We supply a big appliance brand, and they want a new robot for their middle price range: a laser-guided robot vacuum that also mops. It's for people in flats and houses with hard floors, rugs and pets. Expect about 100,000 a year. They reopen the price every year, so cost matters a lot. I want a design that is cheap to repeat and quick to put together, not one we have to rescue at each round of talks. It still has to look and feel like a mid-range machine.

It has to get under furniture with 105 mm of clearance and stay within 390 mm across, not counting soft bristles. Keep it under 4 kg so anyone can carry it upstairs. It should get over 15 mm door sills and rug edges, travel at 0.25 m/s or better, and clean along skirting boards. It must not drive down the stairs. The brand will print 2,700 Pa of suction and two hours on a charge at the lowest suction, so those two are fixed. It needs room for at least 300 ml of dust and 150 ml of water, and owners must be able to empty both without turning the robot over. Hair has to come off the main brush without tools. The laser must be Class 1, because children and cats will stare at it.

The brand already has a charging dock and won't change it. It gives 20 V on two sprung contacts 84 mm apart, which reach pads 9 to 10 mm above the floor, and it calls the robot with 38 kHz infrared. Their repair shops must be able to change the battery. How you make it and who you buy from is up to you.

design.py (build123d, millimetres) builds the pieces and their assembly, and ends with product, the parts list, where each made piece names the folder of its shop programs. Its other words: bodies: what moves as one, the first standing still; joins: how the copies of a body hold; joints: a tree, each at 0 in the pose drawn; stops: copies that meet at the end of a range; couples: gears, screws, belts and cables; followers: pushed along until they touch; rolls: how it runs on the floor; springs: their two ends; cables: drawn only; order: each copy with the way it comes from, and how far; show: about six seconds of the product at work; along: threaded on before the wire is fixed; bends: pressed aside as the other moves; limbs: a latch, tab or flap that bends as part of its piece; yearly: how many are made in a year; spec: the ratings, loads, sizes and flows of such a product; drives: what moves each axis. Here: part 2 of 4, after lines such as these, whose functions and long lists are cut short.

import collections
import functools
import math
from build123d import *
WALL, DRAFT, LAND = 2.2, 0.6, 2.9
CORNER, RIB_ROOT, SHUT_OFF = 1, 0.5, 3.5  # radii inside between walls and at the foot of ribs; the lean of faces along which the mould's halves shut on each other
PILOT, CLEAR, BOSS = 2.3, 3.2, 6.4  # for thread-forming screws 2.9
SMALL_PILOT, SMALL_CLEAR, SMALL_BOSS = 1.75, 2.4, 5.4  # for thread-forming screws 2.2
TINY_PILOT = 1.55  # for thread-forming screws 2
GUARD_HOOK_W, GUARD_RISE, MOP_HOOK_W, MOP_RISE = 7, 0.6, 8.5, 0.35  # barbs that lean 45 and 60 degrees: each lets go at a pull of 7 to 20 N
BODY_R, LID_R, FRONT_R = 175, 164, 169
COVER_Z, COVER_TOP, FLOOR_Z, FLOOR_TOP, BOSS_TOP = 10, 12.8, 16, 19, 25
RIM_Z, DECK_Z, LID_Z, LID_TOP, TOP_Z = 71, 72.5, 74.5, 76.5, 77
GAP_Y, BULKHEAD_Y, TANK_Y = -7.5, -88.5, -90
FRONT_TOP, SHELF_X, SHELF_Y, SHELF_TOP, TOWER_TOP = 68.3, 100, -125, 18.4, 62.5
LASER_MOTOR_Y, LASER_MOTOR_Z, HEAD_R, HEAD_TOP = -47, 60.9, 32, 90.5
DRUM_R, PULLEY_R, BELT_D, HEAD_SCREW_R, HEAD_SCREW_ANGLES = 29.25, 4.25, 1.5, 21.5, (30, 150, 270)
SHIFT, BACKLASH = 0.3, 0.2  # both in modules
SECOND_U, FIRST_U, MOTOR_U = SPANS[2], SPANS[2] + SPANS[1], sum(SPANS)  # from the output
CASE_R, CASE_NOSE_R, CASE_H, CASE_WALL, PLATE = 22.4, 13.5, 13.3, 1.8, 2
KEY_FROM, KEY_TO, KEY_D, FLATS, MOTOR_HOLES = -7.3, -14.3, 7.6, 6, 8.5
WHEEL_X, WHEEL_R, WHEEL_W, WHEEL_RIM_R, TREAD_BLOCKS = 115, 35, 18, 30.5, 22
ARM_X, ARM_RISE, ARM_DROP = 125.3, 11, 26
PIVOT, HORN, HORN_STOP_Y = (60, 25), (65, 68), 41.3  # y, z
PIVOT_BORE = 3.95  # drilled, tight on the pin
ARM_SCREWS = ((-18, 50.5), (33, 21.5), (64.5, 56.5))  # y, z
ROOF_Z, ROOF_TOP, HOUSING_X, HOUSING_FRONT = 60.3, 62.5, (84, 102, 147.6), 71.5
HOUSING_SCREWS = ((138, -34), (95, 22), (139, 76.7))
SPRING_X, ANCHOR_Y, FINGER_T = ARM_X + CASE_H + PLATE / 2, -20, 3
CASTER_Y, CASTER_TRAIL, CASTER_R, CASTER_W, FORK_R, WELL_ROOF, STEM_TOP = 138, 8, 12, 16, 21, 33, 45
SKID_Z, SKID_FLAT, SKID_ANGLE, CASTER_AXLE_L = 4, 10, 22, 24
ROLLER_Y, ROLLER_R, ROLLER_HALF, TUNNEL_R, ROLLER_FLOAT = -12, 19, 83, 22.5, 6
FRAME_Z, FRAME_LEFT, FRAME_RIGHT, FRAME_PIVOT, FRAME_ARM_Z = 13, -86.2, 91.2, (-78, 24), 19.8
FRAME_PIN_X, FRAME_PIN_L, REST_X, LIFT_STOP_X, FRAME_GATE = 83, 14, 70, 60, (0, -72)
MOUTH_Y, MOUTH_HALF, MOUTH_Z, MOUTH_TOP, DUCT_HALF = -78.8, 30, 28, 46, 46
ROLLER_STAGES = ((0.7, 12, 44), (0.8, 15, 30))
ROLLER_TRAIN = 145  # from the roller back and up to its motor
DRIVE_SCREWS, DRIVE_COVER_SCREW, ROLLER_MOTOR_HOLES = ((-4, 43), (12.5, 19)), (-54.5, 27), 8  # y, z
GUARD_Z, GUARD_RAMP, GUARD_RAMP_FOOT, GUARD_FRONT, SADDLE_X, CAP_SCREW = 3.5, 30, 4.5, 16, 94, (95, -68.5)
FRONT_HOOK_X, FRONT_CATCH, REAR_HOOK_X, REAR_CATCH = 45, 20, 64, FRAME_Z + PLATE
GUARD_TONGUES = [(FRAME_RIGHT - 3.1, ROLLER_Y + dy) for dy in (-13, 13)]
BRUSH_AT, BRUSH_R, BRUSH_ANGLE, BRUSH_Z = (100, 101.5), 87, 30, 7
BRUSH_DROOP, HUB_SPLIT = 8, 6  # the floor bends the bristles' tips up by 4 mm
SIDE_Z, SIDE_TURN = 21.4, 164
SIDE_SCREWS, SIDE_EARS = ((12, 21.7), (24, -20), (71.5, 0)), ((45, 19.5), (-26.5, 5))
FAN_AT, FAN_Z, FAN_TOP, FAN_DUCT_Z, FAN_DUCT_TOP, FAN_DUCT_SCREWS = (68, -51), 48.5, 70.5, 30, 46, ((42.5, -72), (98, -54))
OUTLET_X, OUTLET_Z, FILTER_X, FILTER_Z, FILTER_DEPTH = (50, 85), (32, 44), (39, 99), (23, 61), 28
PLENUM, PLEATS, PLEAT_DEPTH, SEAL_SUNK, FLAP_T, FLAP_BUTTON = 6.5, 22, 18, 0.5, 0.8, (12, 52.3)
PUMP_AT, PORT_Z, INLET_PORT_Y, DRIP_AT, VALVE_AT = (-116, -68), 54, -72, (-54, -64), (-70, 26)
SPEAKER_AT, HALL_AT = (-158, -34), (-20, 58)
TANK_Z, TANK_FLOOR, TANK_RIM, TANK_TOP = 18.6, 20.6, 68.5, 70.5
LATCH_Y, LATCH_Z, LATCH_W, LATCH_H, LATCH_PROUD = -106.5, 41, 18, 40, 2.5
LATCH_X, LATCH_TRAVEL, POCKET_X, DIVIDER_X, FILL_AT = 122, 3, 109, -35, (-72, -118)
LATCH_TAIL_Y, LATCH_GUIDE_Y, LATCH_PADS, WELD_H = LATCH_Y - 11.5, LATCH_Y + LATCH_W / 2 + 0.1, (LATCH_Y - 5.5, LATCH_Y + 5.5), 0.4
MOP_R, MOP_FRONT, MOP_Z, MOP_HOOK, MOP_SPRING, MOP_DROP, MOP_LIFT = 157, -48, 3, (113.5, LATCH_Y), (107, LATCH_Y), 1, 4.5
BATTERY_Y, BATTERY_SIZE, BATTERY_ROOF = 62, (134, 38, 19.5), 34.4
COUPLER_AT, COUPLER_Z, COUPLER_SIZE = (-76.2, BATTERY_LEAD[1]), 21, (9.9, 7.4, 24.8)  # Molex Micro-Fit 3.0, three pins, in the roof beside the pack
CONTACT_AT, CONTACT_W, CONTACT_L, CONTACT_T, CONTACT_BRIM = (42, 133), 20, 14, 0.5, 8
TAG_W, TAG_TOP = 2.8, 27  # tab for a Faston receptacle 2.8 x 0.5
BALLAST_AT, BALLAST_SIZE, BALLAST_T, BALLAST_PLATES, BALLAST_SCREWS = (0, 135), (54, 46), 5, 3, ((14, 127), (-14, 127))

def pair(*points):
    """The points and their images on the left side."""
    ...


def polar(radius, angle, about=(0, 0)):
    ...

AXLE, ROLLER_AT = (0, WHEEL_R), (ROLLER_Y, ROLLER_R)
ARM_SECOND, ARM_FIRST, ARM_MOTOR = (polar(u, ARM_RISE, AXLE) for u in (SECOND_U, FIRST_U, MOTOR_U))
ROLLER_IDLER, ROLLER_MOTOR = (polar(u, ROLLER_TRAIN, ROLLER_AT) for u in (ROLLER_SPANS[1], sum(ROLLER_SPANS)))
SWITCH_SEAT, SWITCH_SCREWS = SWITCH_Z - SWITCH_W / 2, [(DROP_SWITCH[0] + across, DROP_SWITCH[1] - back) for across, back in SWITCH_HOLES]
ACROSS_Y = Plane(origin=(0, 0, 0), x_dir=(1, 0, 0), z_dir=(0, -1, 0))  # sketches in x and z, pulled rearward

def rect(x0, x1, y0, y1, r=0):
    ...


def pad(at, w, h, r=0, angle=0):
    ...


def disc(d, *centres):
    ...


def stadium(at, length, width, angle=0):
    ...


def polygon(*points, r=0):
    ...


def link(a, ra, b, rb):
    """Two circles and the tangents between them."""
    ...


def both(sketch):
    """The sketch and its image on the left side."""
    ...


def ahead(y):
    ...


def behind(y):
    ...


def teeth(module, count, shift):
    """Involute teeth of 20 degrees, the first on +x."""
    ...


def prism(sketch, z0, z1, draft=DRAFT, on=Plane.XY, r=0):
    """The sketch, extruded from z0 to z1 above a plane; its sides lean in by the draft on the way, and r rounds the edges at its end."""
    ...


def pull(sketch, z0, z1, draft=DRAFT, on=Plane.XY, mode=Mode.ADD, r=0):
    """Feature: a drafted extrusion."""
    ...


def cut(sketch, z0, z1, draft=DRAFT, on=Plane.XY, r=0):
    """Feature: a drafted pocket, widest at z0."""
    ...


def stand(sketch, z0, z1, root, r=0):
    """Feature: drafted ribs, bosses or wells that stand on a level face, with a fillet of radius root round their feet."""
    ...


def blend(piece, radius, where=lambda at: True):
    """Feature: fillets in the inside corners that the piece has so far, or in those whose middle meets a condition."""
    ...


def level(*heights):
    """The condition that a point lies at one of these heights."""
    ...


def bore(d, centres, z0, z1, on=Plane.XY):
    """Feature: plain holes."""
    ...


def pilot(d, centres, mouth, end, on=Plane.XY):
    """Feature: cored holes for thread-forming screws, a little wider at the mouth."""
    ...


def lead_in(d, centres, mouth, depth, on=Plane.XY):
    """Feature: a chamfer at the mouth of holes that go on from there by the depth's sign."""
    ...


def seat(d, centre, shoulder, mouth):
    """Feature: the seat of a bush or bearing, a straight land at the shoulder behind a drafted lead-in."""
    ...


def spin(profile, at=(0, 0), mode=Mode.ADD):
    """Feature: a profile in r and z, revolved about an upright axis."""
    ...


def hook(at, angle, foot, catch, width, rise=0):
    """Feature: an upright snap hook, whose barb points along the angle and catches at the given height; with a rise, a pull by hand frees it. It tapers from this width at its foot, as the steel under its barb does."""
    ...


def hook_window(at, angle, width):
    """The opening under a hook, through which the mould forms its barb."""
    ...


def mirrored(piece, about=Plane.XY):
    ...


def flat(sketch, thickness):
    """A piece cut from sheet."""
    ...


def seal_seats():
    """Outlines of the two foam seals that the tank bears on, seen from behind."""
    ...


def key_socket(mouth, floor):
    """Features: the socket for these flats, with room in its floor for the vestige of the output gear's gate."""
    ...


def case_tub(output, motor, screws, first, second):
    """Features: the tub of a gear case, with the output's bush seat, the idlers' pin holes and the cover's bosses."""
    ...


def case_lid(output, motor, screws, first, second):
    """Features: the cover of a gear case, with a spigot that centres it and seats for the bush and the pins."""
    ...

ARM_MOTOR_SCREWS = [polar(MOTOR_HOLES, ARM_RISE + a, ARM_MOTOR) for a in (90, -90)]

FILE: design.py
PIVOT_END, PIVOT_LEAD = HOUSING_X[2] - WALL - 0.4 - ARM_X, 0.6


def horn():
    """On the cover it takes the spring; on the case it is the finger that presses the drop switch."""
    return link((HORN[0] - 7, 52), 7.5, HORN, 3)


@functools.cache
def make_right_arm_case():
    with BuildPart() as case:
        pull(link(PIVOT, 5, (PIVOT[0] - 3, PIVOT[1] + 12), 7), 0, PLATE, 2)
        pull(horn(), 0, FINGER_T)
        pull(disc(9, PIVOT), PLATE, PIVOT_END)
        pull(disc(9, PIVOT), 0, HOUSING_X[0] + WALL + 0.4 - ARM_X)
        pull(pad((PIVOT[0] - 0.7, PIVOT[1] + 6), 3.6, 7), PLATE, CASE_H - 0.3)
        case_tub(AXLE, ARM_MOTOR, ARM_SCREWS, ARM_FIRST, ARM_SECOND)
        blend(case, CORNER, lambda at: level(0)(at) and math.dist((at.X, at.Y), AXLE) < 10)
        cut(disc(5.4, PIVOT), HOUSING_X[0] + WALL + 0.4 - ARM_X, 4)
        bore(PIVOT_BORE, [PIVOT], 0, 30)
        lead_in(PIVOT_BORE, [PIVOT], PIVOT_END, -PIVOT_LEAD)
        bore(6.5, [ARM_MOTOR], 0, PLATE)
        bore(CLEAR, ARM_MOTOR_SCREWS, 0, PLATE)
        bore(6.2, ARM_MOTOR_SCREWS, PLATE, PLATE + CORNER)  # the screws' heads bear flat beside the fillet
    return case.part


def make_left_arm_case():
    return mirrored(make_right_arm_case())


@functools.cache
def make_right_arm_cover():
    with BuildPart() as cover:
        pull(horn(), CASE_H, CASE_H + PLATE, 0)
        case_lid(AXLE, ARM_MOTOR, ARM_SCREWS, ARM_FIRST, ARM_SECOND)
        bore(2, [HORN], CASE_H, CASE_H + PLATE)
    return cover.part


def make_left_arm_cover():
    return mirrored(make_right_arm_cover())


@functools.cache
def make_right_wheel_housing():
    motor_x, wheel_x, outer_x = HOUSING_X
    plan = lambda t, r=0: (rect(wheel_x + t, ARM_X + 4 - t, -39.8 + t, 40, r) + rect(ARM_X - 5, outer_x - t, -28.8 + t, 40, r) + rect(motor_x + t, ARM_X, 27.5 + t, HOUSING_FRONT - t, r)
                           + rect(ARM_X - 20, outer_x - t, 30, HOUSING_FRONT - t, 8 - t))
    hood = lambda t, r=0: rect(wheel_x + t, ARM_X + 3.9 - t, -39.8 + t, 30 - t, r)
    with BuildPart() as housing:
        pull(plan(0), FLOOR_TOP, DECK_Z - 0.1)
        blend(housing, CORNER)
        cut(rect(0, 200, -100, 100) - hood(0.7), DECK_Z - 0.1, ROOF_TOP, r=CORNER)
        pull(disc(10.4, *HOUSING_SCREWS) + [pad((x, y + math.copysign(3.5, 30 - y)), 5, 6) for x, y in HOUSING_SCREWS], FLOOR_TOP, BOSS_TOP + WALL)
        cut(plan(WALL, 2 * CORNER), FLOOR_TOP, ROOF_Z, r=CORNER)
        cut(hood(WALL + 0.5, 1.5 * CORNER), ROOF_Z - 2 * CORNER, 2 * WHEEL_R + 1.1, r=CORNER)
        # Saddle that holds the arm's tube in line while its pin goes in
        rib = lambda y: rect(outer_x - WALL - 2.4, outer_x - 1, y - 0.9, y + 0.9)
        pull(rib(PIVOT[0] - 5.1) + rib(PIVOT[0] + 5.1), ROOF_Z, PIVOT[1] - 2)
        pull(rib(PIVOT[0]), ROOF_Z, PIVOT[1] + 4.6)
        # Upper stop, post and rest for the spring's hook, slots of the horn and the finger, bosses of the drop switch, way of the motor's lead
        pull(pad((ARM_X + 7, 0), 9, 2), ROOF_Z, WHEEL_R + CASE_R, 0)
        pull(disc(3.6, (SPRING_X, ANCHOR_Y + 2.6)), ROOF_TOP, DECK_Z - 0.5)
        pull(pad((SPRING_X, ANCHOR_Y - 2), 1.6, 8), ROOF_TOP, HORN[1] - 0.5)
        cut(rect(SPRING_X - 1.6, SPRING_X + 1.6, HORN_STOP_Y, HORN[0] + 3.5), ROOF_Z - 2 * CORNER, ROOF_TOP, 0)
        cut(rect(ARM_X - 0.7, ARM_X + FINGER_T + 0.7, HORN_STOP_Y - 0.6, HORN[0] + 3.5) + pad((motor_x + 9, 50), 10, 18, 3), ROOF_Z - 2 * CORNER, ROOF_TOP, 0)
        pull(disc(4.6, *SWITCH_SCREWS), ROOF_TOP, SWITCH_SEAT, 0)
        pilot(TINY_PILOT, SWITCH_SCREWS, SWITCH_SEAT, ROOF_Z)
        cut(disc(6.8, *HOUSING_SCREWS), FLOOR_TOP, BOSS_TOP)
        bore(CLEAR, HOUSING_SCREWS, FLOOR_TOP, BOSS_TOP + WALL)
        bore(4.2, [PIVOT], motor_x - 1, outer_x + 1, Plane.YZ)
        lead_in(4.2, [PIVOT], outer_x, -PIVOT_LEAD, Plane.YZ)
    return housing.part


def make_left_wheel_housing():
    return mirrored(make_right_wheel_housing(), Plane.YZ)


WHEEL_IN, WHEEL_OUT = WHEEL_X - WHEEL_W / 2 - ARM_X, WHEEL_X + WHEEL_W / 2 - ARM_X


def make_wheel():
    web = KEY_TO - PLATE
    with BuildPart() as wheel:
        pull(disc(2 * WHEEL_RIM_R), WHEEL_IN, WHEEL_OUT)
        cut(disc(2 * WHEEL_RIM_R - 4.2), WHEEL_IN, web, 0, r=CORNER)
        cut(disc(2 * WHEEL_RIM_R - 4.2), WHEEL_OUT, KEY_TO, r=CORNER)
        pull(disc(12) + [pad(polar(17, a), 24, 1.5, 0, a) for a in range(0, 360, 60)], KEY_TO, KEY_FROM - 0.3)
        blend(wheel, RIB_ROOT)
        key_socket(KEY_FROM, KEY_TO)
        bore(CLEAR, [(0, 0)], web, KEY_TO)
    return wheel.part


def make_tyre():
    step = 360 / TREAD_BLOCKS
    with BuildPart() as tyre:
        pull(disc(2 * WHEEL_R), WHEEL_IN, WHEEL_OUT, 0)
        chamfer(tyre.edges().filter_by(GeomType.CIRCLE), 0.8)
        cut(disc(2 * WHEEL_RIM_R), WHEEL_IN, WHEEL_OUT)  # moulded onto the rim
        # Gaps straight across, so that the blocks between them hook over a sill's edge
        cut(Sketch() + [pad(polar(WHEEL_R, k * step), 4, 3.6, 0, k * step) for k in range(TREAD_BLOCKS)], WHEEL_IN, WHEEL_OUT)
    return tyre.part


# ================================================================ Caster


def make_caster_fork():
    """Its underside is a skid that leads a sill down to the wheel. The wheel pulls out by hand with its axle, for cleaning."""
    axle, top, cheek = (-CASTER_TRAIL, CASTER_R), 2 * CASTER_R + 3.5, CASTER_W / 2 + 0.3
    stop = CASTER_AXLE_L / 2 + 0.3
    with BuildPart() as fork:
        pull(disc(2 * FORK_R), CASTER_R, top)
        fillet(fork.edges().group_by(Axis.Z)[-1], 2)
        pull(disc(2 * FORK_R), CASTER_R, SKID_Z)
        cut(disc(2 * FORK_R - 3.8), SKID_Z, top - PLATE)
        pull(both(rect(cheek, cheek + 2.4, -20, 20)) & disc(2 * FORK_R - 1.5), top - PLATE, SKID_Z)
        pull(both(rect(stop, 20, axle[0] - 0.9, axle[0] + 0.9)) & disc(2 * FORK_R - 1.5), top - PLATE, SKID_Z)
        spin(polygon((SKID_FLAT, SKID_Z), (40, SKID_Z), (40, SKID_Z + (40 - SKID_FLAT) * math.tan(math.radians(SKID_ANGLE)))), (0, -CASTER_TRAIL), Mode.SUBTRACT)
        cut(rect(-cheek - 0.3, cheek + 0.3, -FORK_R - 1, -10), SKID_Z, 19)
        pull(disc(9), top, WELL_ROOF)
        bore(3.95, [(0, 0)], SKID_Z, WELL_ROOF)
        # Keyholes, whose necks the axle snaps through
        keyhole = disc(3.05, axle) + polygon((axle[0] - 2.2, SKID_Z), (axle[0] + 2.2, SKID_Z), (axle[0] + 1.3, CASTER_R - 1.3), (axle[0] + 1.3, CASTER_R), (axle[0] - 1.3, CASTER_R), (axle[0] - 1.3, CASTER_R - 1.3))
        cut(keyhole, -stop + 0.5, stop - 0.5, 0, Plane.YZ)
    return fork.part


def make_caster_wheel():
    half = CASTER_W / 2
    with BuildPart() as wheel:
        with BuildSketch() as section:
            with BuildLine():
                ThreePointArc((CASTER_R - 1.6, -half), (CASTER_R, 0), (CASTER_R - 1.6, half))
                Polyline((CASTER_R - 1.6, half), (CASTER_R - 3.4, half), (CASTER_R - 3.6, 1), (3.9, 1), (3.7, half), (1.6, half), (1.6, -half), (3.7, -half), (3.9, -1), (CASTER_R - 3.6, -1),
                         (CASTER_R - 3.4, -half), (CASTER_R - 1.6, -half))
            make_face()
        spin(section.sketch)
    return wheel.part


STEM_Z, STEM_HEAD, STEM_GROOVE, STEM_END = 2 * CASTER_R + 1.5, 1.2, STEM_TOP + 0.2, STEM_TOP + 2.5


def make_caster_stem():
    with BuildPart() as stem:
        spin(polygon((0, STEM_Z - STEM_HEAD), (3.2, STEM_Z - STEM_HEAD), (3.2, STEM_Z), (2, STEM_Z), (2, STEM_END - 0.3), (1.7, STEM_END), (0, STEM_END)))
        cut(disc(5) - disc(3.2), STEM_GROOVE, STEM_GROOVE + 0.65, 0)  # for clip DIN 6799 3.2
    return stem.part


# ================================================================ Roller module


def tunnel(radius):
    """An arch over the roller, seen from the side."""
    return (disc(2 * radius, ROLLER_AT) & ahead(ROLLER_R)) + polygon((ROLLER_Y - radius - 0.1, FRAME_Z), (ROLLER_Y + radius + 0.1, FRAME_Z), (ROLLER_Y + radius, ROLLER_R), (ROLLER_Y - radius, ROLLER_R))


def notch_from_below(width):
    return disc(width, ROLLER_AT) + polygon((ROLLER_Y - width / 2 - 0.1, FRAME_Z), (ROLLER_Y + width / 2 + 0.1, FRAME_Z), (ROLLER_Y + width / 2, ROLLER_R), (ROLLER_Y - width / 2, ROLLER_R))


RAMP_Y, LEDGE = ROLLER_Y - TUNNEL_R - 0.2, TUNNEL_R + 2.5


def duct_plan(inset, past=0):
    flare = (DUCT_HALF - MOUTH_HALF) / (ROLLER_Y - MOUTH_Y)
    rear = MOUTH_HALF - inset - flare * past
    return polygon((-DUCT_HALF + inset, ROLLER_Y), (DUCT_HALF - inset, ROLLER_Y), (rear, MOUTH_Y - past), (-rear, MOUTH_Y - past))


def duct_room(inset, past=0):
    """The suction duct from the roller to the mouth: its outside, or with an inset its inside."""
    roof = ROLLER_R + TUNNEL_R - 0.6 - inset
    side = polygon((ROLLER_Y, FRAME_Z), (RAMP_Y, FRAME_Z), *([(MOUTH_Y - past, FRAME_Z)] if inset else [(MOUTH_Y, MOUTH_Z)]), (MOUTH_Y - past, MOUTH_TOP - inset), (ROLLER_Y, roof))
    return prism(duct_plan(inset, past + 1), FRAME_Z, MOUTH_TOP + 1)[0] & prism(side, -60, 60, 0, Plane.YZ)[0]


def make_roller_frame():
    (top_y, top_z), (front_y, front_z) = DRIVE_SCREWS
    with BuildPart() as frame:
        pull(tunnel(TUNNEL_R), FRAME_LEFT, FRAME_RIGHT, 0, Plane.YZ)
        pull(rect(FRAME_LEFT, FRAME_RIGHT, ROLLER_Y - LEDGE, ROLLER_Y + LEDGE), FRAME_Z, FRAME_Z + PLATE, 0)
        blend(frame, CORNER)
        cut(rect(-DUCT_HALF + 4, DUCT_HALF - 4, -50, RAMP_Y), FRAME_Z, FRAME_Z + PLATE + CORNER, 0)
        add(duct_room(0))
        pull(disc(5, FRAME_GATE), MOUTH_TOP - 1.5, MOUTH_TOP + 0.3)
        # Right pivot arm
        arm = prism(rect(FRAME_RIGHT - 3, FRAME_RIGHT + 5, FRAME_PIVOT[0] - 4.5, ROLLER_Y) + rect(FRAME_PIN_X - 1.8, FRAME_RIGHT, FRAME_PIVOT[0] - 4.5, FRAME_PIVOT[0] + 4.5), FRAME_Z, 30)[0]
        side = polygon((-90, FRAME_ARM_Z), (ROLLER_Y - LEDGE - 0.4, FRAME_ARM_Z), (ROLLER_Y - LEDGE, FRAME_Z), (ROLLER_Y, FRAME_Z), (ROLLER_Y, 27), (-70, 27), (-73, 28.5), (-90, 28.5))
        add(arm & prism(side, 70, FRAME_RIGHT, 0, Plane.YZ)[0])
        # Two noses that rest on the chassis's floor
        nose = polygon((5, FRAME_Z), (ROLLER_Y + LEDGE, FRAME_Z), (ROLLER_Y + LEDGE + 0.4, FLOOR_TOP), (19.4, FLOOR_TOP), (19.3, FLOOR_TOP + 3.5), (5, 32))
        add([rib & prism(nose, -90, 90, 0, Plane.YZ)[0] for rib in prism(both(pad((REST_X, 12), 2.8, 20)), FRAME_Z, 35)])
        # Ribs that the guard's front hooks catch on
        pull(both(Sketch() + [rect(FRONT_HOOK_X + dx - 0.8, FRONT_HOOK_X + dx + 0.8, ROLLER_Y + TUNNEL_R - 1, ROLLER_Y + LEDGE) for dx in (-2, 2)]), FRAME_Z + PLATE, FRONT_CATCH, 0)
        # Bosses for the gear plate
        for (y, z), foot in zip(DRIVE_SCREWS, (top_z - 6, FRAME_Z)):
            boss = disc(SMALL_BOSS, (y, z)) + polygon((y - 2.9, foot), (y + 2.9, foot), (y + 2.7, z), (y - 2.7, z))
            add(prism(boss, FRAME_LEFT, FRAME_LEFT + 12, 0, Plane.YZ)[0] & prism(rect(-100, FRAME_LEFT + 10, -50, 50), FRAME_Z, 50)[0])
        # Room of the roller, and of the duct
        add(prism(tunnel(TUNNEL_R - 2), -100, 100, 0, Plane.YZ)[0] & prism(rect(FRAME_LEFT + 2, FRAME_RIGHT - 2, -50, 50), FRAME_Z, 50)[0], mode=Mode.SUBTRACT)
        blend(frame, CORNER, lambda at: math.dist((at.Y, at.Z), ROLLER_AT) < TUNNEL_R - 1)
        add(duct_room(2, 1), mode=Mode.SUBTRACT)
        blend(frame, CORNER, lambda at: at.Y < RAMP_Y - 5 and 10 < abs(at.X) < DUCT_HALF and at.Z > MOUTH_Z)
        cut(notch_from_below(18.4), FRAME_LEFT, FRAME_LEFT + 3, 0, Plane.YZ)
        cut(notch_from_below(15.3), FRAME_RIGHT - 4, FRAME_RIGHT, 0, Plane.YZ)
        pilot(SMALL_PILOT, DRIVE_SCREWS, FRAME_LEFT, FRAME_LEFT + 8, Plane.YZ)
        bore(3.95, [FRAME_PIVOT], FRAME_PIN_X, FRAME_RIGHT, Plane.YZ)
    return frame.part


def guard_hooks():
    """Place, angle, foot and catching height of the guard's four hooks; they stand 0.1 from the ledges, and reach 0.8 over them."""
    return [(at, -90 * way, guard_sole(at[1] + 0.2) + PLATE, catch + 0.2) for x, way, catch in ((FRONT_HOOK_X, 1, FRONT_CATCH), (REAR_HOOK_X, -1, REAR_CATCH)) for at in pair((x, ROLLER_Y + way * (LEDGE + 0.1)))]


def guard_sole(y):
    """The height of the guard's underside, which rises to the belly's at its front."""
    return GUARD_Z + max(y - GUARD_RAMP_FOOT, 0) * math.tan(math.radians(GUARD_RAMP))


def make_roller_guard():
    sole, left, right, rear = GUARD_Z + PLATE, FRAME_LEFT + 0.2, 96, ROLLER_Y - LEDGE - 4.5
    foot, nose = (GUARD_RAMP_FOOT, GUARD_Z), (GUARD_FRONT, guard_sole(GUARD_FRONT))
    tray = lambda t: rect(left + t, right - t, ROLLER_Y - TUNNEL_R + t, ROLLER_Y + TUNNEL_R - t)
    with BuildPart() as guard:
        pull(polygon((rear, GUARD_Z), (GUARD_FRONT, GUARD_Z), (GUARD_FRONT, nose[1] + PLATE), (GUARD_RAMP_FOOT, sole), (rear, sole)), left - 5, right + 5, 0, Plane.YZ)
        pull(tray(0) - tray(1.8), sole, FRAME_Z)
        blend(guard, CORNER, lambda at: abs(at.X) < 10)
        pull(rect(left, right, rear, GUARD_FRONT) - rect(-DUCT_HALF + 4, DUCT_HALF - 4, -50, RAMP_Y), GUARD_Z, FRAME_Z, 0, mode=Mode.INTERSECT)
        # Ramp: the floor of the suction duct
        ramp = polygon((RAMP_Y + 1, GUARD_Z), (RAMP_Y - 0.1, GUARD_Z), (RAMP_Y - 1, FRAME_Z - 1.7), (MOUTH_Y, MOUTH_Z - 2), (MOUTH_Y, MOUTH_Z), (RAMP_Y, FRAME_Z), (RAMP_Y + 1, FRAME_Z))
        add(prism(ramp, -60, 60, 0, Plane.YZ)[0] & prism(duct_plan(-0.5, 1), GUARD_Z, MOUTH_TOP)[0])
        blend(guard, CORNER, lambda at: abs(at.X) < 1 and at.Y < RAMP_Y - 0.5)
        # Seat and end stop of the bearing block
        pull(pad((88.6, ROLLER_Y), 2, 14), sole, ROLLER_R - 7.5)
        pull(pad((right - 1.1, ROLLER_Y), 2.2, 14), sole, ROLLER_R + 3)
        # Tongues inside the frame's end wall, which keep the guard and the roller from sliding off the drive
        pull(Sketch() + [pad(at, 2, 6) for at in GUARD_TONGUES], sole, FRAME_Z + 3, r=0.8)
        # Notch for the roller's bush, mouth and hooks
        bore(18.6, [ROLLER_AT], left - 1, left + 2.5, Plane.YZ)
        cut(rect(-81, 81, ROLLER_Y - 15.5, ROLLER_Y + 15.5, 2), GUARD_Z, sole, 0)
        for at, angle, root, catch in guard_hooks():
            cut(hook_window(at, angle, GUARD_HOOK_W), GUARD_Z, FRAME_Z, 0)
            hook(at, angle, root, catch, GUARD_HOOK_W, GUARD_RISE)
        # Leading ramp, on which an edge lifts the roller; its corner clears the chassis
        cut(polygon(foot, (GUARD_FRONT, GUARD_Z), nose), left, right, 0, Plane.YZ)
        cut(rect(88, right, GUARD_FRONT - 1.2, GUARD_FRONT), GUARD_Z, FRAME_Z, 0)
    return guard.part


LIP_SECTION, LIP_HALF = ((-20.6, 6.3), (-19.8, 5.5), (-15.5, 5.5), (-15.5, 3.5), (-14.6, 3.5), (-12.6, 0.5), (-11.4, 0.5), (-14.3, 5), (-19.4, 11.5), (-20.6, 11.5)), 78


def make_guard_lip():
    """A rubber lip behind the roller, which leads dirt up from the floor."""
    with BuildPart() as lip:
        pull(polygon(*LIP_SECTION), -LIP_HALF, LIP_HALF, 0)
    return lip.part


ROLLER_MOTOR_SCREWS = [polar(ROLLER_MOTOR_HOLES, ROLLER_TRAIN + a, ROLLER_MOTOR) for a in (90, -90)]
DRIVE_H, IDLER_BOSS = 12.4, 11.4  # from the plate's inner face to the cover's, and to its boss for the idler


def drive_outline(inset):
    return link(ROLLER_AT, 15 - inset, ROLLER_IDLER, 18.3 - inset) + link(ROLLER_IDLER, 18.3 - inset, ROLLER_MOTOR, 13.4 - inset)


def drive_ears():
    return [link(screw, 3.2, near, 7) for screw, near in zip((*DRIVE_SCREWS, DRIVE_COVER_SCREW), (ROLLER_IDLER, ROLLER_AT, ROLLER_MOTOR))]


def make_roller_gear_plate():
    """Drawn in y and z; its own z points inboard, from the frame's end."""
    with BuildPart() as plate:
        pull(drive_outline(0) + drive_ears() + link(FRAME_PIVOT, 4.5, ROLLER_MOTOR, 12), 0, -PLATE, 0)
        pull(disc(18, ROLLER_AT), 0, 2.8, 0)
        pull(disc(7.6, FRAME_PIVOT), 0, 4.8, 2)
        pull(disc(7.6, FRAME_PIVOT), -PLATE, -5, 2)
        pull(disc(SMALL_BOSS, DRIVE_COVER_SCREW), 0, 6.2)
        seat(15, ROLLER_AT, 2, -PLATE)  # seat of sintered bush 12x15x4
        bore(13, [ROLLER_AT], 2, 3)
        bore(10.1, [ROLLER_MOTOR], -PLATE, 0)
        bore(2.7, ROLLER_MOTOR_SCREWS, -PLATE, 0)
        bore(2.95, [ROLLER_IDLER], -PLATE, 0)
        cut(disc(4.07, FRAME_PIVOT), -5, -FRAME_PIN_X - FRAME_LEFT, 0.55)
        bore(SMALL_CLEAR, DRIVE_SCREWS, -PLATE, 0)
        pilot(SMALL_PILOT, [DRIVE_COVER_SCREW], -PLATE, 6.2)
    return plate.part


def make_roller_gear_cover():
    with BuildPart() as cover:
        pull(Sketch() + drive_ears(), -PLATE, -2 * PLATE, 0)
        pull(drive_outline(0), -PLATE, -DRIVE_H - 1.8, 1)
        cut(drive_outline(1.6), -PLATE, -DRIVE_H, 1)
        bore(SMALL_CLEAR, [*DRIVE_SCREWS, DRIVE_COVER_SCREW], -PLATE, -2 * PLATE)
        # Blind seats, which shut the two pins in
        pull(disc(6.4, ROLLER_IDLER, ROLLER_AT), -DRIVE_H - 1.8, -15.1, 0)
        pull(disc(6.4, ROLLER_IDLER), -DRIVE_H, -IDLER_BOSS, 0)
        bore(2.97, [ROLLER_IDLER], -IDLER_BOSS, -14.2)
        bore(3.2, [ROLLER_AT], -DRIVE_H, -14.2)
    return cover.part


def make_roller_pinion():
    with BuildPart() as pinion:
        pull(teeth(ROLLER_STAGES[0][0], ROLLER_STAGES[0][1], SHIFT), 7.2, 12, 0)
        bore(2.25, [(0, 0)], 0, DRIVE_H)
        lead_in(2.25, [(0, 0)], 7.2, 0.3)
    return pinion.part


def make_roller_idler():
    with BuildPart() as gear:
        pull(teeth(ROLLER_STAGES[0][0], ROLLER_STAGES[0][2], -SHIFT), 7.6, 11.6, 0)
        cut(disc(25), 11.6, 9.6, 0)
        pull(disc(7), 9.6, IDLER_BOSS - 0.2, 0)
        pull(teeth(ROLLER_STAGES[1][0], ROLLER_STAGES[1][1], SHIFT), 2.2, 7.6, 0)
        bore(3.2, [(0, 0)], 0, DRIVE_H)
    return gear.part


def make_roller_gear():
    with BuildPart() as gear:
        pull(teeth(ROLLER_STAGES[1][0], ROLLER_STAGES[1][2], -SHIFT), 2.4, 7, 0)
        cut(disc(17.6) - disc(10), 7, 4.6, 0)
        pull(disc(11.8), 2.4, -2.2, 0)
        cut(pad((0, 0), 6.3, 6.3, 0.5), -2.2, 3)
        bore(2.95, [(0, 0)], 0, 7)
    return gear.part


CORE_D, CORE_BORE, CORE_HALF, FINS, FIN_TWIST = 16, 12, 80, 6, -40
SLEEVE_BORE = CORE_D - 0.8  # stretched onto the core


def roller_end():
    """Features: the hair guard and the plug that both ends of the roller have."""
    spin(polygon((3.9, CORE_HALF - 10), (5.6, CORE_HALF - 10), (5.87, CORE_HALF - 9.4), (5.98, CORE_HALF), (13, CORE_HALF), (13, CORE_HALF + 2), (0, CORE_HALF + 2), (0, CORE_HALF), (3.7, CORE_HALF)))


def make_roller_drive_end():
    with BuildPart() as end:
        roller_end()
        pull(pad((0, 0), 6, 6, 0.6), CORE_HALF + 2, ROLLER_HALF + 5.5)
        cut(disc(2.8), CORE_HALF, ROLLER_HALF + 3.5)
    return end.part


def make_roller_idle_end():
    with BuildPart() as end:
        roller_end()
        spin(polygon((0, CORE_HALF + 2), (3.2, CORE_HALF + 2), (3.2, ROLLER_HALF + 1), (2.52, ROLLER_HALF + 1), (2.52, ROLLER_HALF + 5.6), (2.2, ROLLER_HALF + 6), (0, ROLLER_HALF + 6)))
        cut(disc(2.2), CORE_HALF, ROLLER_HALF + 4)
    return end.part


def make_roller_core():
    with BuildPart() as core:
        pull(disc(CORE_D) - disc(CORE_BORE), -CORE_HALF, CORE_HALF, 0)
    return core.part


def make_roller_sleeve():
    """Six silicone blades in a V. They sweep rearward, their ends first, and so draw dirt to the middle and up the lip."""
    blades = disc(20) + [pad(polar((ROLLER_R + 8) / 2, a), ROLLER_R - 8, 1.8, 0, a) for a in (k * 360 / FINS - FIN_TWIST / 2 for k in range(FINS))] & disc(2 * ROLLER_R)
    with BuildPart() as sleeve:
        add(Solid.extrude_linear_with_rotation(blades.face(), (0, 0, 0), (0, 0, CORE_HALF), FIN_TWIST))
        mirror(about=Plane.XY)
        bore(SLEEVE_BORE, [(0, 0)], -CORE_HALF, CORE_HALF)
    return sleeve.part


def make_bearing_block():
    with BuildPart() as block:
        pull((disc(15) & ahead(0)) + rect(-7.5, 7.5, -7.5, 0), ROLLER_HALF + 1, 93.6)
        seat(11, (0, 0), ROLLER_HALF + 6, ROLLER_HALF + 1)  # bearing 685
        cut(disc(9.6), ROLLER_HALF + 6, 91.8, 3)
    return block.part


def make_pivot_cap():
    with BuildPart() as cap:
        pull(rect(-3.2, 3.2, FRAME_PIVOT[0] - CAP_SCREW[1] - 5, 3.4, 2), 0, WALL, 0)
        bore(CLEAR, [(0, 0)], 0, WALL)
    return cap.part


# ================================================================ Side brush

SIDE_MOTOR, SIDE_PINS = (MOTOR_U, 0), [(FIRST_U, 0), (SECOND_U, 0)]
SIDE_MOTOR_SCREWS = [(MOTOR_U, s * MOTOR_HOLES) for s in (1, -1)]


def make_side_gear_case():
    with BuildPart() as case:
        pull(disc(10.4, *SIDE_EARS), 0, 5.6 + WALL)
        case_tub((0, 0), SIDE_MOTOR, SIDE_SCREWS, *SIDE_PINS)
        cut(disc(6.8, *SIDE_EARS), 0, 5.6)
        bore(CLEAR, SIDE_EARS, 0, 5.6 + WALL)
    return case.part


def make_side_gear_cover():
    with BuildPart() as cover:
        case_lid((0, 0), SIDE_MOTOR, SIDE_SCREWS, *SIDE_PINS)
        bore(6.5, [SIDE_MOTOR], CASE_H, CASE_H + PLATE)
        bore(CLEAR, SIDE_MOTOR_SCREWS, CASE_H, CASE_H + PLATE)
        bore(7.4, SIDE_MOTOR_SCREWS, CASE_H - 1, CASE_H)
    return cover.part


ARM_ANGLES, TUFT_D, TUFT_DEPTH, ARM_ROOT, HUB_ARM = (0, 120, 240), 2.5, 9.5, 10.5, 28  # the stiff arms stay inside the bumper, even when it is pressed
ARM_END_Z = BRUSH_Z - (HUB_ARM - ARM_ROOT) * math.tan(math.radians(BRUSH_DROOP))


def arm_plane(angle):
    """Square to one drooping arm of the side brush, at its end."""
    out, down = polar(1, BRUSH_DROOP)
    return Plane(origin=(*polar(HUB_ARM, angle), ARM_END_Z), x_dir=(*polar(1, angle + 90), 0), z_dir=(*polar(out, angle), -down))


def make_brush_hub():
    floor = SIDE_Z + KEY_TO
    with BuildPart() as hub:
        spin(polygon((4, floor - PLATE), (4.2, 3), (8, 3), (12, 5), (12.1, HUB_SPLIT), (12, 8), (11, 9), (10, 9), (9.7, floor - 0.5), (6.2, floor - 0.5), (6, SIDE_Z + KEY_FROM - 0.3),
                     (0, SIDE_Z + KEY_FROM - 0.3), (0, floor - PLATE)))
        for angle in ARM_ANGLES:
            plan, slab = Rot(0, 0, angle) * rect(ARM_ROOT, HUB_ARM, -2.4, 2.4), prism(pad((0, 0), 6, 4.6), 1, -HUB_ARM, 0, arm_plane(angle))[0]
            add([prism(plan, HUB_SPLIT, z)[0] & slab for z in (2, 9)])
            bore(TUFT_D, [(0, 0)], -TUFT_DEPTH, 1, arm_plane(angle))
        key_socket(SIDE_Z + KEY_FROM, floor)
        bore(CLEAR, [(0, 0)], 0, floor)
    return hub.part


# ================================================================ Air


def fan_duct_room():
    return prism(rect(*OUTLET_X, *OUTLET_Z, 2), -BULKHEAD_Y - 3.5, -FAN_AT[1] - 12.6, DRAFT, ACROSS_Y, CORNER)[0]


def make_fan_duct():
    rear = BULKHEAD_Y + 4
    with BuildPart() as duct:
        box = rect(OUTLET_X[0] - 2.2, OUTLET_X[1] + 2.2, rear, FAN_AT[1] + 14.6)
        pull(box + [link((x, y), 4, (FAN_AT[0], y), 7) for x, y in FAN_DUCT_SCREWS], FAN_DUCT_Z, FAN_DUCT_Z + PLATE, 0)
        pull(box, FAN_DUCT_Z + PLATE, FAN_DUCT_TOP)
        add(fan_duct_room(), mode=Mode.SUBTRACT)
        bore(24, [FAN_AT], OUTLET_Z[1] - 1, FAN_DUCT_TOP)
        bore(CLEAR, FAN_DUCT_SCREWS, FAN_DUCT_Z, FAN_DUCT_TOP)
    return duct.part


def frame_of(x, z, width):
    return rect(x[0] - width, x[1] + width, z[0] - width, z[1] + width, 3) - rect(*x, *z, 1.5)


THROAT = ((-MOUTH_HALF + 2, MOUTH_HALF - 2), (MOUTH_Z, MOUTH_TOP - 2))

FOAM = {  # outline and thickness of each foam seal and pad
    "Throat collar": (lambda: rect(-MOUTH_HALF - 6, MOUTH_HALF + 6, MOUTH_Z - 8, MOUTH_TOP + 6, 3) - rect(*THROAT[0], *THROAT[1], 1.5), 10),
    "Throat seal": (lambda: seal_seats()[0] - rect(*THROAT[0], *THROAT[1], 1.5), 3),
    "Filter seal": (lambda: seal_seats()[1] - filter_opening(-4.5), 3),
    "Duct seal": (lambda: frame_of(OUTLET_X, OUTLET_Z, 3), 2.4),
    "Fan seat": (lambda: disc(32) - disc(24), 3.5),
    "Fan pad": (lambda: disc(34) - disc(26), 3),
    "Battery pad": (lambda: pad((0, 0), 100, 24, 3), 3),
    "Prefilter": (lambda: filter_opening(-1.7), 3),
    "Exhaust foam": (lambda: rect(-41, -13, 22, 68, 1), 10),
}


PUMP_SLEEVE_D, PUMP_SLEEVE_WALL, PUMP_SLEEVE_L = 23, 2, 10


def make_pump_sleeve():
    """Squeezed between the pump and its cradle; it holds the pump and deadens it."""
    return flat(disc(PUMP_SLEEVE_D) - disc(PUMP_SLEEVE_D - 2 * PUMP_SLEEVE_WALL), PUMP_SLEEVE_L)


def make_foam(name):
    outline, thickness = FOAM[name]
    return flat(outline(), thickness)


# ================================================================ Tank and mop


def tank_plan(inset):
    return disc(2 * (BODY_R - inset)) & rect(-149 + inset, 149 - inset, -200, TANK_Y - inset)


def latch_outline(more=0):
    return pad((LATCH_Y, LATCH_Z), LATCH_W + more, LATCH_H + more, 1)


def filter_pocket():
    return prism(rect(*FILTER_X, *FILTER_Z, 2), -TANK_Y, -TANK_Y + FILTER_DEPTH, DRAFT, ACROSS_Y, 0.8)[0]


def tank_openings():
    """Dust inlet, holes for its flap, valve seat and magnet seat, and the filter's window, seen from behind."""
    return rect(*THROAT[0], *THROAT[1], 2) + disc(3, *pair(FLAP_BUTTON)) + disc(8, VALVE_AT) + disc(6.1, HALL_AT), filter_opening(-5)


def wet_plan(more):
    """The middle line of the walls round the water and dust chambers, grown by so much."""
    return disc(2 * (BODY_R - 1.7 + more)) & rect(-POCKET_X + 0.8 - more, POCKET_X - 0.8 + more, -200, TANK_Y - 0.9 + more)


def chambers(inset):
    """Both chambers, so far inside the middle lines of their walls."""
    return wet_plan(-inset) - pad((DIVIDER_X, -150), 2 * inset, 130)


def latch_guides(end):
    """The ribs along which the latches' front sides slide, below and above their hooks."""
    return both(rect(LATCH_X - 4.6, LATCH_X - 2.6, LATCH_GUIDE_Y, end))


def mop_hooks():
    return [((side * MOP_HOOK[0], MOP_HOOK[1]), 90 + 90 * side) for side in (1, -1)]


TANK_GATE, COLLAR_Z, DISH_AT = (0, -140), FILTER_Z[1] + 3, (20, -133.5)


def make_tank():
    with BuildPart() as tank:
        pull(tank_plan(0) + rect(-149, 149, TANK_Y - 1, TANK_Y + 2), TANK_Z, TANK_RIM)
        cut(ahead(TANK_Y), TANK_Z, TANK_RIM, 0)
        # Water chamber, dust chamber and the two latch pockets, each with a rib for the latch's tail
        inside = tank_plan(2.8) + (disc(2 * BODY_R - 5.6) & rect(-140, 140, TANK_Y - 8, TANK_Y - 1.8, 2))
        cut(inside - both(pad((POCKET_X - 0.8, -150), 1.4, 130)) - pad((DIVIDER_X, -150), 1.4, 130), TANK_RIM, TANK_FLOOR)
        pull(both(rect(POCKET_X - 0.5, LATCH_X + 4, LATCH_TAIL_Y - 2.1, LATCH_TAIL_Y - 0.1)), TANK_FLOOR, LATCH_Z + 6)
        blend(tank, CORNER, lambda at: at.Z < LATCH_Z + 5)
        # Energy director on the walls round each chamber, drawn before the ultrasonic weld melts it and the top sinks
        cut(rect(-200, 200, -200, 0), TANK_RIM, TANK_RIM - WELD_H, 0)
        pull(wet_plan(WELD_H + 0.1) - chambers(WELD_H + 0.1), TANK_RIM - WELD_H, TANK_RIM, 45)
        # Skirt, inside which the mop holder floats
        pull(tank_plan(0) - disc(2 * BODY_R - 4.4), TANK_Z, FLOOR_Z)
        blend(tank, RIB_ROOT, level(TANK_Z))
        # Filter pocket, dust inlet and valve seat
        pull(rect(FILTER_X[0] - 2.4, FILTER_X[1] + 2.4, TANK_Y - FILTER_DEPTH - 2.4, TANK_Y - 1), TANK_FLOOR, FILTER_Z[1] + 2)
        blend(tank, 0.8, lambda at: TANK_FLOOR - 0.1 < at.Z < FILTER_Z[1] + 3 and abs(at.X) < FILTER_X[1] + 5)
        add(filter_pocket(), mode=Mode.SUBTRACT)
        cut(rect(*FILTER_X, TANK_Y - FILTER_DEPTH, TANK_Y - 2, 2), TANK_Z, TANK_FLOOR, 0, r=0.8)
        front, rear = tank_openings()
        cut(front, -TANK_Y, -TANK_Y + 3, 0, ACROSS_Y)
        cut(rear, -TANK_Y, -TANK_Y + FILTER_DEPTH + 3, 0, ACROSS_Y)
        # Windows for the latches
        for side in (1, -1):
            cut(latch_outline(0.5), side * (LATCH_X + 2), side * 155, 0, Plane.YZ)
        # Slots for the latches' hooks and the mop's, spring seats, guide ribs and gate boss
        cut(both(rect(LATCH_X - 8, LATCH_X + 2.4, TANK_Y - 3, TANK_Y + 1)), TANK_RIM, LATCH_Z - 6.5)
        cut(both(pad((MOP_HOOK[0] + 1.1, MOP_HOOK[1]), 2.8, MOP_HOOK_W)), TANK_Z, TANK_FLOOR, 0)
        pull(both(pad((POCKET_X + 1, LATCH_Y + 4.4), 3, 2) + pad((POCKET_X + 1, LATCH_Y - 4.4), 3, 2)), TANK_FLOOR, LATCH_Z + 4)
        pull(both(pad((POCKET_X + 0.8, LATCH_Y), 2.6, 8)), TANK_FLOOR, LATCH_Z - 3.2)
        pull(latch_guides(TANK_Y - 1), TANK_FLOOR, LATCH_Z - 6.5)
        pull(disc(4, *pair(MOP_SPRING)), TANK_Z, FLOOR_Z, 5)
        pull(both(rect(SHELF_X + 0.3, SHELF_X + 2, SHELF_Y, TANK_Y)) + disc(5, TANK_GATE), TANK_Z, TANK_Z - 2.6, 0)
    return tank.part


def dust_opening(more):
    return polygon((-26 - more, -112 + more), (94 + more, -112 + more), (94 + more, -126 - more), (40 + more / 3, -155 - more), (-26 - more, -155 - more), r=max(5 + more, 1.2))


def make_tank_top():
    ledge = TANK_TOP - 2
    with BuildPart() as top:
        pull(tank_plan(0.5) + rect(-148.4, 148.4, TANK_Y - 1, TANK_Y), TANK_RIM, TANK_TOP, 0)
        # A locating lip round each chamber, collars, and the latches' guides and stops
        pull(chambers(1.35) - chambers(2.65), TANK_RIM, TANK_RIM - 2.4, 0)
        pull(dust_opening(4.6) + disc(26, FILL_AT), TANK_RIM, ledge - 1.6, 0)
        pull(dust_opening(1.8), ledge - 1.6, COLLAR_Z)
        pull(disc(19.6, FILL_AT), ledge - 1.6, ledge - 7)
        pull(latch_guides(TANK_Y - 2.6), TANK_RIM, LATCH_Z + 6.5)
        pull(both(Sketch() + [rect(POCKET_X + 3, LATCH_X - LATCH_TRAVEL - 0.3, y - 1, y + 1) for y in LATCH_PADS]), TANK_RIM, LATCH_Z - 3)
        cut(dust_opening(3) + disc(22.6, FILL_AT), TANK_TOP, ledge, 0)
        cut(dust_opening(0) + disc(16, FILL_AT), ledge, ledge - 7)
    return top.part


LIP_ROOT, LIP_T, BAND_W, BAND_T, BAND_KEEP = 3, 0.5, 3.4, 0.8, 0.6
LID_SEAL_Z, FILTER_BAND_Z = TANK_TOP - 2 - RIB_ROOT - BAND_W / 2, PLENUM - 1.5 - BAND_W / 2


def make_dust_lid():
    with BuildPart() as lid:
        pull(dust_opening(2.7), TANK_TOP - 2, TANK_TOP, 0)
        # A neck with a groove for the seal
        pull(dust_opening(-LIP_ROOT), TANK_TOP - 2, LID_SEAL_Z - BAND_W / 2, 0)
        blend(lid, RIB_ROOT)
        pull(dust_opening(BAND_KEEP - LIP_ROOT), LID_SEAL_Z - BAND_W / 2, COLLAR_Z, 0)
        cut(dust_opening(-LIP_ROOT - 1.6), COLLAR_Z, TANK_TOP - 2, r=CORNER)
        # A finger dish with a bar across
        stand(disc(28, DISH_AT), TANK_TOP - 2, TANK_TOP - 9, CORNER, r=WALL)
        cut(disc(24.4, DISH_AT) - pad(DISH_AT, 30, 2), TANK_TOP, TANK_TOP - 7.2)
        blend(lid, CORNER, lambda at: math.dist((at.X, at.Y), DISH_AT) < 13)
    return lid.part


def lip_seal(opening, z):
    """A band, stretched into a groove that lies well inside an opening. Its thin lip bends instead of being squeezed, so that 10 to 15 N move it."""
    with BuildPart() as seal:
        pull(opening(BAND_T - LIP_ROOT) - opening(-LIP_ROOT - 0.03), z - BAND_W / 2, z + BAND_W / 2, 0)
        pull(opening(0.3) - opening(-LIP_ROOT), z - LIP_T / 2, z + LIP_T / 2, 0)
    return seal.part


def make_lid_seal():
    return lip_seal(dust_opening, LID_SEAL_Z)


FLAP_Y, FLAP_ROOT = TANK_Y - 2, MOUTH_TOP + 3


def make_inlet_flap():
    """Hangs inside the dust inlet from two buttons that are pulled through the wall; the air lifts it. Drawn in x and z about the buttons, pulled rearward."""
    buttons = pair((FLAP_BUTTON[0], 0))
    with BuildPart() as flap:
        pull(rect(-MOUTH_HALF - 1, MOUTH_HALF + 1, MOUTH_Z - 3 - FLAP_BUTTON[1], 2.4, 2), 0, FLAP_T, 0)
        pull(disc(3.1, *buttons), 0, -2, 0)
        pull(disc(3.6, *buttons), -2, -3.2, 30)
    return flap.part


def make_water_plug():
    with BuildPart() as plug:
        spin(polygon((0, 0), (11, 0), (11, -2), (8.3, -2), (8.3, -7), (7.4, -8), (6, -8), (6, -2), (0, -2)))
        cut(rect(8.5, 12, -3, 3), -2, -1, 0)  # for a fingernail
        bore(1, [(0, 0)], -2, 0)  # lets air in as the pump draws
    return plug.part


def make_tank_latch():
    """Drawn in y and z about its middle height; its own z is the robot's x."""
    face, back = lambda r: prism(disc(2 * r), -40, 40, 0, Plane.ZX)[0], LATCH_X + PLATE
    outline = lambda more: Pos(0, -LATCH_Z) * latch_outline(more)
    hook_y = BULKHEAD_Y + 2.5
    with BuildPart() as latch:
        add(prism(outline(0), back, 155)[0] & face(BODY_R + LATCH_PROUD))
        add(prism(outline(-4.4), 155, back, 1)[0] - face(BODY_R - 0.5), mode=Mode.SUBTRACT)
        # Flange, a tail and a wing that keep it from cocking, hook, hollows, the spring's peg and two pads that meet the stops
        pull(outline(0) + rect(LATCH_TAIL_Y, hook_y + 7.5, -6, 6), LATCH_X, back, 0)
        pull(rect(LATCH_TAIL_Y, LATCH_TAIL_Y + 2, -6, 6) + pad((LATCH_Y + LATCH_W / 2 - 0.9, 0), 1.8, LATCH_H - 2), LATCH_X, LATCH_X - 5)
        pull(polygon((hook_y, back), (hook_y + 7.5, back), (hook_y + 1, back + 2.3), (hook_y, back + 2.3)), -6, 6, 0, ACROSS_Y)
        add([hollow & face(BODY_R - 2.5) for hollow in prism(pad((LATCH_Y, 0), LATCH_W - 3.8, LATCH_H - 3.8) - rect(-200, 0, -0.9, 0.9) - pad((LATCH_Y, 0), 1.8, 50), LATCH_X, 150)], mode=Mode.SUBTRACT)
        blend(latch, CORNER, lambda at: abs(at.X - LATCH_Y) < LATCH_W / 2 - 1.5 and at.Z > back and math.hypot(at.X, at.Z) < BODY_R - 2)
        root = LATCH_Y + LATCH_W / 2 + CORNER - 0.1  # of the hook's arm, which is coved into the button
        pull(rect(root - 2 * CORNER, root, back, back + CORNER) - disc(2 * CORNER, (root, back + CORNER)), -6, 6, 0, ACROSS_Y)
        pull(disc(3.2, (LATCH_Y, 0)), LATCH_X, LATCH_X - 2.5, 5)
        pull(disc(1.6, *((y, 0) for y in LATCH_PADS)), LATCH_X, LATCH_X - 0.6, 0)
    return latch.part


def filter_opening(more):
    return rect(FILTER_X[0] - more, FILTER_X[1] + more, FILTER_Z[0] - more, FILTER_Z[1] + more, max(2 + more, 0.3))


def make_filter_band():
    return lip_seal(filter_opening, FILTER_BAND_Z)


def make_filter_frame():
    """A neck with a groove for the seal and a bar to pull it by, and a box for the pleats with the washable foam behind them. Drawn in x and z, pulled rearward."""
    bar = pad((sum(FILTER_X) / 2, sum(FILTER_Z) / 2), 2.4, FILTER_Z[1] - FILTER_Z[0] - 7)
    with BuildPart() as frame:
        pull(filter_opening(-0.4) - filter_opening(-1.9), PLENUM, FILTER_DEPTH)
        chamfer(frame.faces().sort_by(Axis.Z)[-1].outer_wire().edges(), 0.5)  # leads it in, and clears the pocket's fillet
        pull(filter_opening(-0.4), PLENUM, PLENUM - 1.5, 0)
        pull(filter_opening(-LIP_ROOT), PLENUM - 1.5, FILTER_BAND_Z - BAND_W / 2, 0)
        pull(filter_opening(BAND_KEEP - LIP_ROOT), FILTER_BAND_Z - BAND_W / 2, 0, 0)
        cut(filter_opening(-LIP_ROOT - 1.5) - bar, 0, PLENUM)
    return frame.part


def mop_dish(lift):
    """The mop holder's underside, or a face that lies so much above it."""
    return (0, MOP_Z + lift), (MOP_R - lift / 2, MOP_Z + lift), (BODY_R - 3.4 - lift, MOP_RIM - 1.2 + lift / 4), (BODY_R - 3.4 - lift, MOP_RIM)


MOP_TAPES, EDGE_TAPE, DRIPS = pair((60, -110)), (0, MOP_FRONT - 6), [(x, DRIP_AT[1]) for x in (-80, -27, 27, 80)]
MOP_TOP, MOP_RIM, MOP_CATCH = MOP_Z + WALL, TANK_Z - MOP_LIFT, TANK_FLOOR + MOP_DROP


def make_mop_holder():
    """It floats on its two hooks under the tank; two springs and its weight press the cloth on the floor with 3 N."""
    with BuildPart() as holder:
        spin(polygon(*mop_dish(0), *mop_dish(WALL)[::-1]))
        pull(behind(TANK_Y - 0.5) + (disc(2 * MOP_R - 4) & behind(MOP_FRONT)), 0, TANK_Z, 0, mode=Mode.INTERSECT)
        # Drip channel, stiffeners, pegs of the springs, hooks and the seats of the tapes
        cut(stadium((0, DRIP_AT[1]), 170, 5), MOP_TOP, MOP_TOP - 1, 0)
        bore(1.5, DRIPS, MOP_Z, MOP_TOP)
        pull(rect(-101, 101, MOP_SPRING[1] + 14, MOP_SPRING[1] + 15.4) + both(rect(25, 26.4, -152, MOP_SPRING[1] + 15)), MOP_TOP, FLOOR_Z - MOP_LIFT - 0.5)
        pull(disc(5.25, *pair(MOP_SPRING)) - disc(2.8, *pair(MOP_SPRING)), MOP_TOP, MOP_TOP + 3.5)
        for at, angle in mop_hooks():
            cut(hook_window(at, angle, MOP_HOOK_W), MOP_Z, MOP_RIM, 0)
            hook(at, angle, MOP_TOP, MOP_CATCH, MOP_HOOK_W, MOP_RISE)
        cut(Sketch() + [pad(at, 70, 25, 2) for at in MOP_TAPES] + pad(EDGE_TAPE, 270, 10, 2), MOP_Z, MOP_Z + 1, 0)
    return holder.part


def make_mop_cloth():
    with BuildSketch() as outline:
        add(disc(2 * MOP_R - 10) & behind(MOP_FRONT))
        fillet(outline.vertices().group_by(Axis.Y)[-1], 8)
    return flat(outline.sketch, MOP_Z)


# ================================================================ Stampings

CONTACT_Z = COVER_Z - 0.6


def make_ballast():
    return flat(pad(BALLAST_AT, *BALLAST_SIZE, 3) - disc(12, (0, CASTER_Y)) - disc(6.8, *BALLAST_SCREWS), BALLAST_T)


def make_charging_contact():
    """A channel of plated strip. Its brim is screwed to the chassis, and its tab stands up through the floor; drawn for the right side, about its pad."""
    half, t, depth = CONTACT_W / 2, CONTACT_T, FLOOR_Z - CONTACT_Z
    with BuildPart() as contact:
        with BuildSketch() as section:
            with BuildLine():
                brim, wall = depth - t / 2, half - t / 2
                FilletPolyline((-wall, TAG_TOP - CONTACT_Z), (-wall, t / 2), (wall, t / 2), (wall, brim), (half + CONTACT_BRIM, brim), radius=1.5 * t)
                offset(amount=t / 2, kind=Kind.INTERSECTION)
            make_face()
        pull(section.sketch & rect(-half, half + CONTACT_BRIM, 0, TAG_TOP - CONTACT_Z), -CONTACT_L / 2, CONTACT_L / 2, 0, ACROSS_Y)
        cut(both(rect(TAG_W / 2, CONTACT_L, depth, TAG_TOP)), -half, 0, 0, Plane.YZ)
        bore(SMALL_CLEAR, [(half + CONTACT_BRIM / 2, 0)], 0, depth)
    return contact.part


# ================================================================ Springs: outside diameter, wire, active coils, free and fitted length

SPRINGS = {"Wheel spring": (6, 0.7, 55, 49, 85), "Lever spring": (4.6, 0.4, 14, 20.5, 16.5), "Latch spring": (6, 0.5, 6, 17, 12.8), "Mop spring": (6, 0.4, 6, 18.5, TANK_Z - MOP_TOP)}


def make_spring(name):
    outside, wire, _, _, fitted = SPRINGS[name]
    return flat(disc(outside) - disc(outside - 2 * wire), fitted)


# ================================================================ Bought parts


def turned(*profile):
    with BuildPart() as part:
        spin(polygon(*profile))
    return part.part


def ring(inside, outside, length):
    return flat(disc(outside) - disc(inside), length)


def screw(d, length, head, height, point):
    """A pan head screw with a cross recess."""
    with BuildPart() as part:
        spin(polygon((0, -length), (d * (0.1 if point > 1 else 0.38), -length), (d / 2, point - length), (d / 2, 0), (head / 2, 0), (head / 2, height * 0.55), (head / 3, height), (0, height)))
        cut(pad((0, 0), head / 2, head / 8) + pad((0, 0), head / 8, head / 2), height, height * 0.4, 0)
    return part.part


def tapping(d, length):
    return screw(d, length, round(1.9 * d, 1), 0.83 * d, 0.8 * d)


def dowel(d, length):
    c = d / 10
    return turned((0, 0), (d / 2 - c, 0), (d / 2, c), (d / 2, length - c), (d / 2 - c, length), (0, length))


def e_clip():
    return flat(disc(7) - disc(3.2) - polygon((0, 1.3), (4, 1.9), (4, -1.9), (0, -1.3)), 0.6)


MOTORS = {  # can, its length, spigot, shaft, its length, thread, half the holes' distance
    "Wheel": (24.4, 30.8, 6.4, 2, 8.5, 3, MOTOR_HOLES), "Side": (24.4, 18, 6.4, 2, 12.6, 3, MOTOR_HOLES),
    "Roller": (27.7, 37.8, 10, 2.3, 12.2, 2.5, ROLLER_MOTOR_HOLES), "Laser": (24.4, 12.3, 6.4, 2, 8, 2, MOTOR_HOLES)}
ENCODER_Z = -33.5


def motor_can(kind):
    d, length, spigot, shaft, _, thread, holes = MOTORS[kind]
    with BuildPart() as can:
        pull(disc(d), 0, -length, 0)
        fillet(can.edges().group_by(Axis.Z)[-1], 0.8)
        pull(disc(spigot), 0, 1.6, 0)
        if kind != "Laser":
            pull(pad((8, 0), 2, 0.6) + pad((-8, 0), 2, 0.6) + disc(6.4), -length, -length - 2.7, 0)
        if kind == "Wheel":
            pull(disc(d), ENCODER_Z, ENCODER_Z - 1.2, 0)
        bore(shaft + 0.06, [(0, 0)], -50, 2)
        bore(thread, [(0, holes), (0, -holes)], 0, -4)
    return can.part


def motor_shaft(kind):
    _, length, _, shaft, out, _, _ = MOTORS[kind]
    with BuildPart() as rotor:
        pull(disc(shaft), -length, out, 0)
        pull(disc(shaft + 0.03), out - 6, out - 0.5, 0)
        if kind == "Wheel":
            pull(disc(shaft), -length, ENCODER_Z - 3.6, 0)
            pull(disc(14), ENCODER_Z - 1.8, ENCODER_Z - 3.6, 0)
    return rotor.part


def fan_housing():
    height = FAN_TOP - FAN_Z

    def volute(wall, reach):
        at = lambda a: polar(29.6 + 5.2 * (a + 30) / 300 - wall, a)
        with BuildSketch() as plan:
            with BuildLine():
                for a in range(-20, 270, 58):
                    ThreePointArc(at(a), at(a + 29), at(a + 58))
                Polyline(at(270), (reach, at(270)[1]), (reach, -12.4 - wall), (at(-20)[0], -12.4 - wall), at(-20))
            make_face()
        return plan.sketch

    with BuildPart() as housing:
        pull(volute(0, 40), 0, height, 0)
        cut(volute(1.5, 41), 1.5, height - 1.5, 0)
        pull(disc(23.6), 0, -4.3, 0)
        bore(21.6, [(0, 0)], -5, 2)
        pull(disc(22), height - 1.5, height - 6, 0)
        bore(3.06, [(0, 0)], height - 6, height - 1)
    return housing.part


def fan_impeller():
    with BuildPart() as impeller:
        pull(disc(54), 14, 15.2, 0)
        pull(disc(3), 14, 20.5, 0)
        pull(disc(54) - disc(22), 2.2, 3.2, 0)
        pull(Sketch() + [pad(polar(19, a), 18, 1, 0, a - 40) for a in range(0, 360, 40)], 3.2, 14, 0)
    return impeller.part


def battery_pack():
    length, width, height = BATTERY_SIZE
    with BuildPart() as pack:
        pull(stadium((0, height / 2), width, height), -length / 2, length / 2, 0, Plane.YZ)
    return pack.part


def battery_coupler():
    """A panel socket with the pack's plug in it: a shoulder under the roof, two barbs over it."""
    length, width, height = COUPLER_SIZE
    over = BATTERY_ROOF + WALL + 0.1
    with BuildPart() as coupler:
        pull(pad((0, 0), length, width), COUPLER_Z, COUPLER_Z + height, 0)
        pull(pad((0, 0), length - 2, width + 2), BATTERY_ROOF - 1.4, BATTERY_ROOF, 0)
        pull(polygon((-width / 2 - 0.6, over), (width / 2 + 0.6, over), (width / 2, over + 3), (-width / 2, over + 3)), -2, 2, 0, Plane.YZ)
    return coupler.part


def pump():
    with BuildPart() as part:
        pull(disc(19.4), FLOOR_TOP, 42, 0)
        pull(pad((0, 0), 18, 18, 4), 42, 60, 0)
        ports = [(y - PUMP_AT[1], PORT_Z) for y in (INLET_PORT_Y, DRIP_AT[1])]
        pull(disc(2.3, *ports), 8, 17, 0, Plane.YZ)
        bore(1.4, ports, 0, 17, Plane.YZ)
        cut(rect(-3, 1, -6, 6), PORT_Z - 2, PORT_Z + 2, 0)
    return part.part


def water_tube(to_x, down_to):
    with BuildPart() as tube:
        with BuildLine(Plane.XZ):
            FilletPolyline((PUMP_AT[0] + 10, PORT_Z), (to_x, PORT_Z), (to_x, down_to), radius=12)
        sweep(Plane.YZ.location * Pos(0, PORT_Z, PUMP_AT[0] + 10) * (disc(4) - disc(2)))
    return tube.part


def water_elbow():
    inner = INLET_PORT_Y
    with BuildPart() as elbow:
        for d, y0, y1 in ((3.6, TANK_Y - 7, BULKHEAD_Y), (5.9, BULKHEAD_Y, inner + 3), (8, BULKHEAD_Y + 2.6, BULKHEAD_Y + 4)):
            pull(disc(d), -y0, -y1, 0, ACROSS_Y)
        pull(disc(2.3, (0, inner)), 0, 11, 0)
        bore(1.4, [(0, inner)], 0, 11)
        bore(1.6, [(0, 0)], -inner - 0.9, 100, ACROSS_Y)
    return elbow.part


def belt():
    path = link((0, 0), DRUM_R + BELT_D / 2, (0, LASER_MOTOR_Y), PULLEY_R + BELT_D / 2).wire()
    return Solid.sweep(Plane(path @ 0, z_dir=path % 0).location * disc(BELT_D).face(), path)
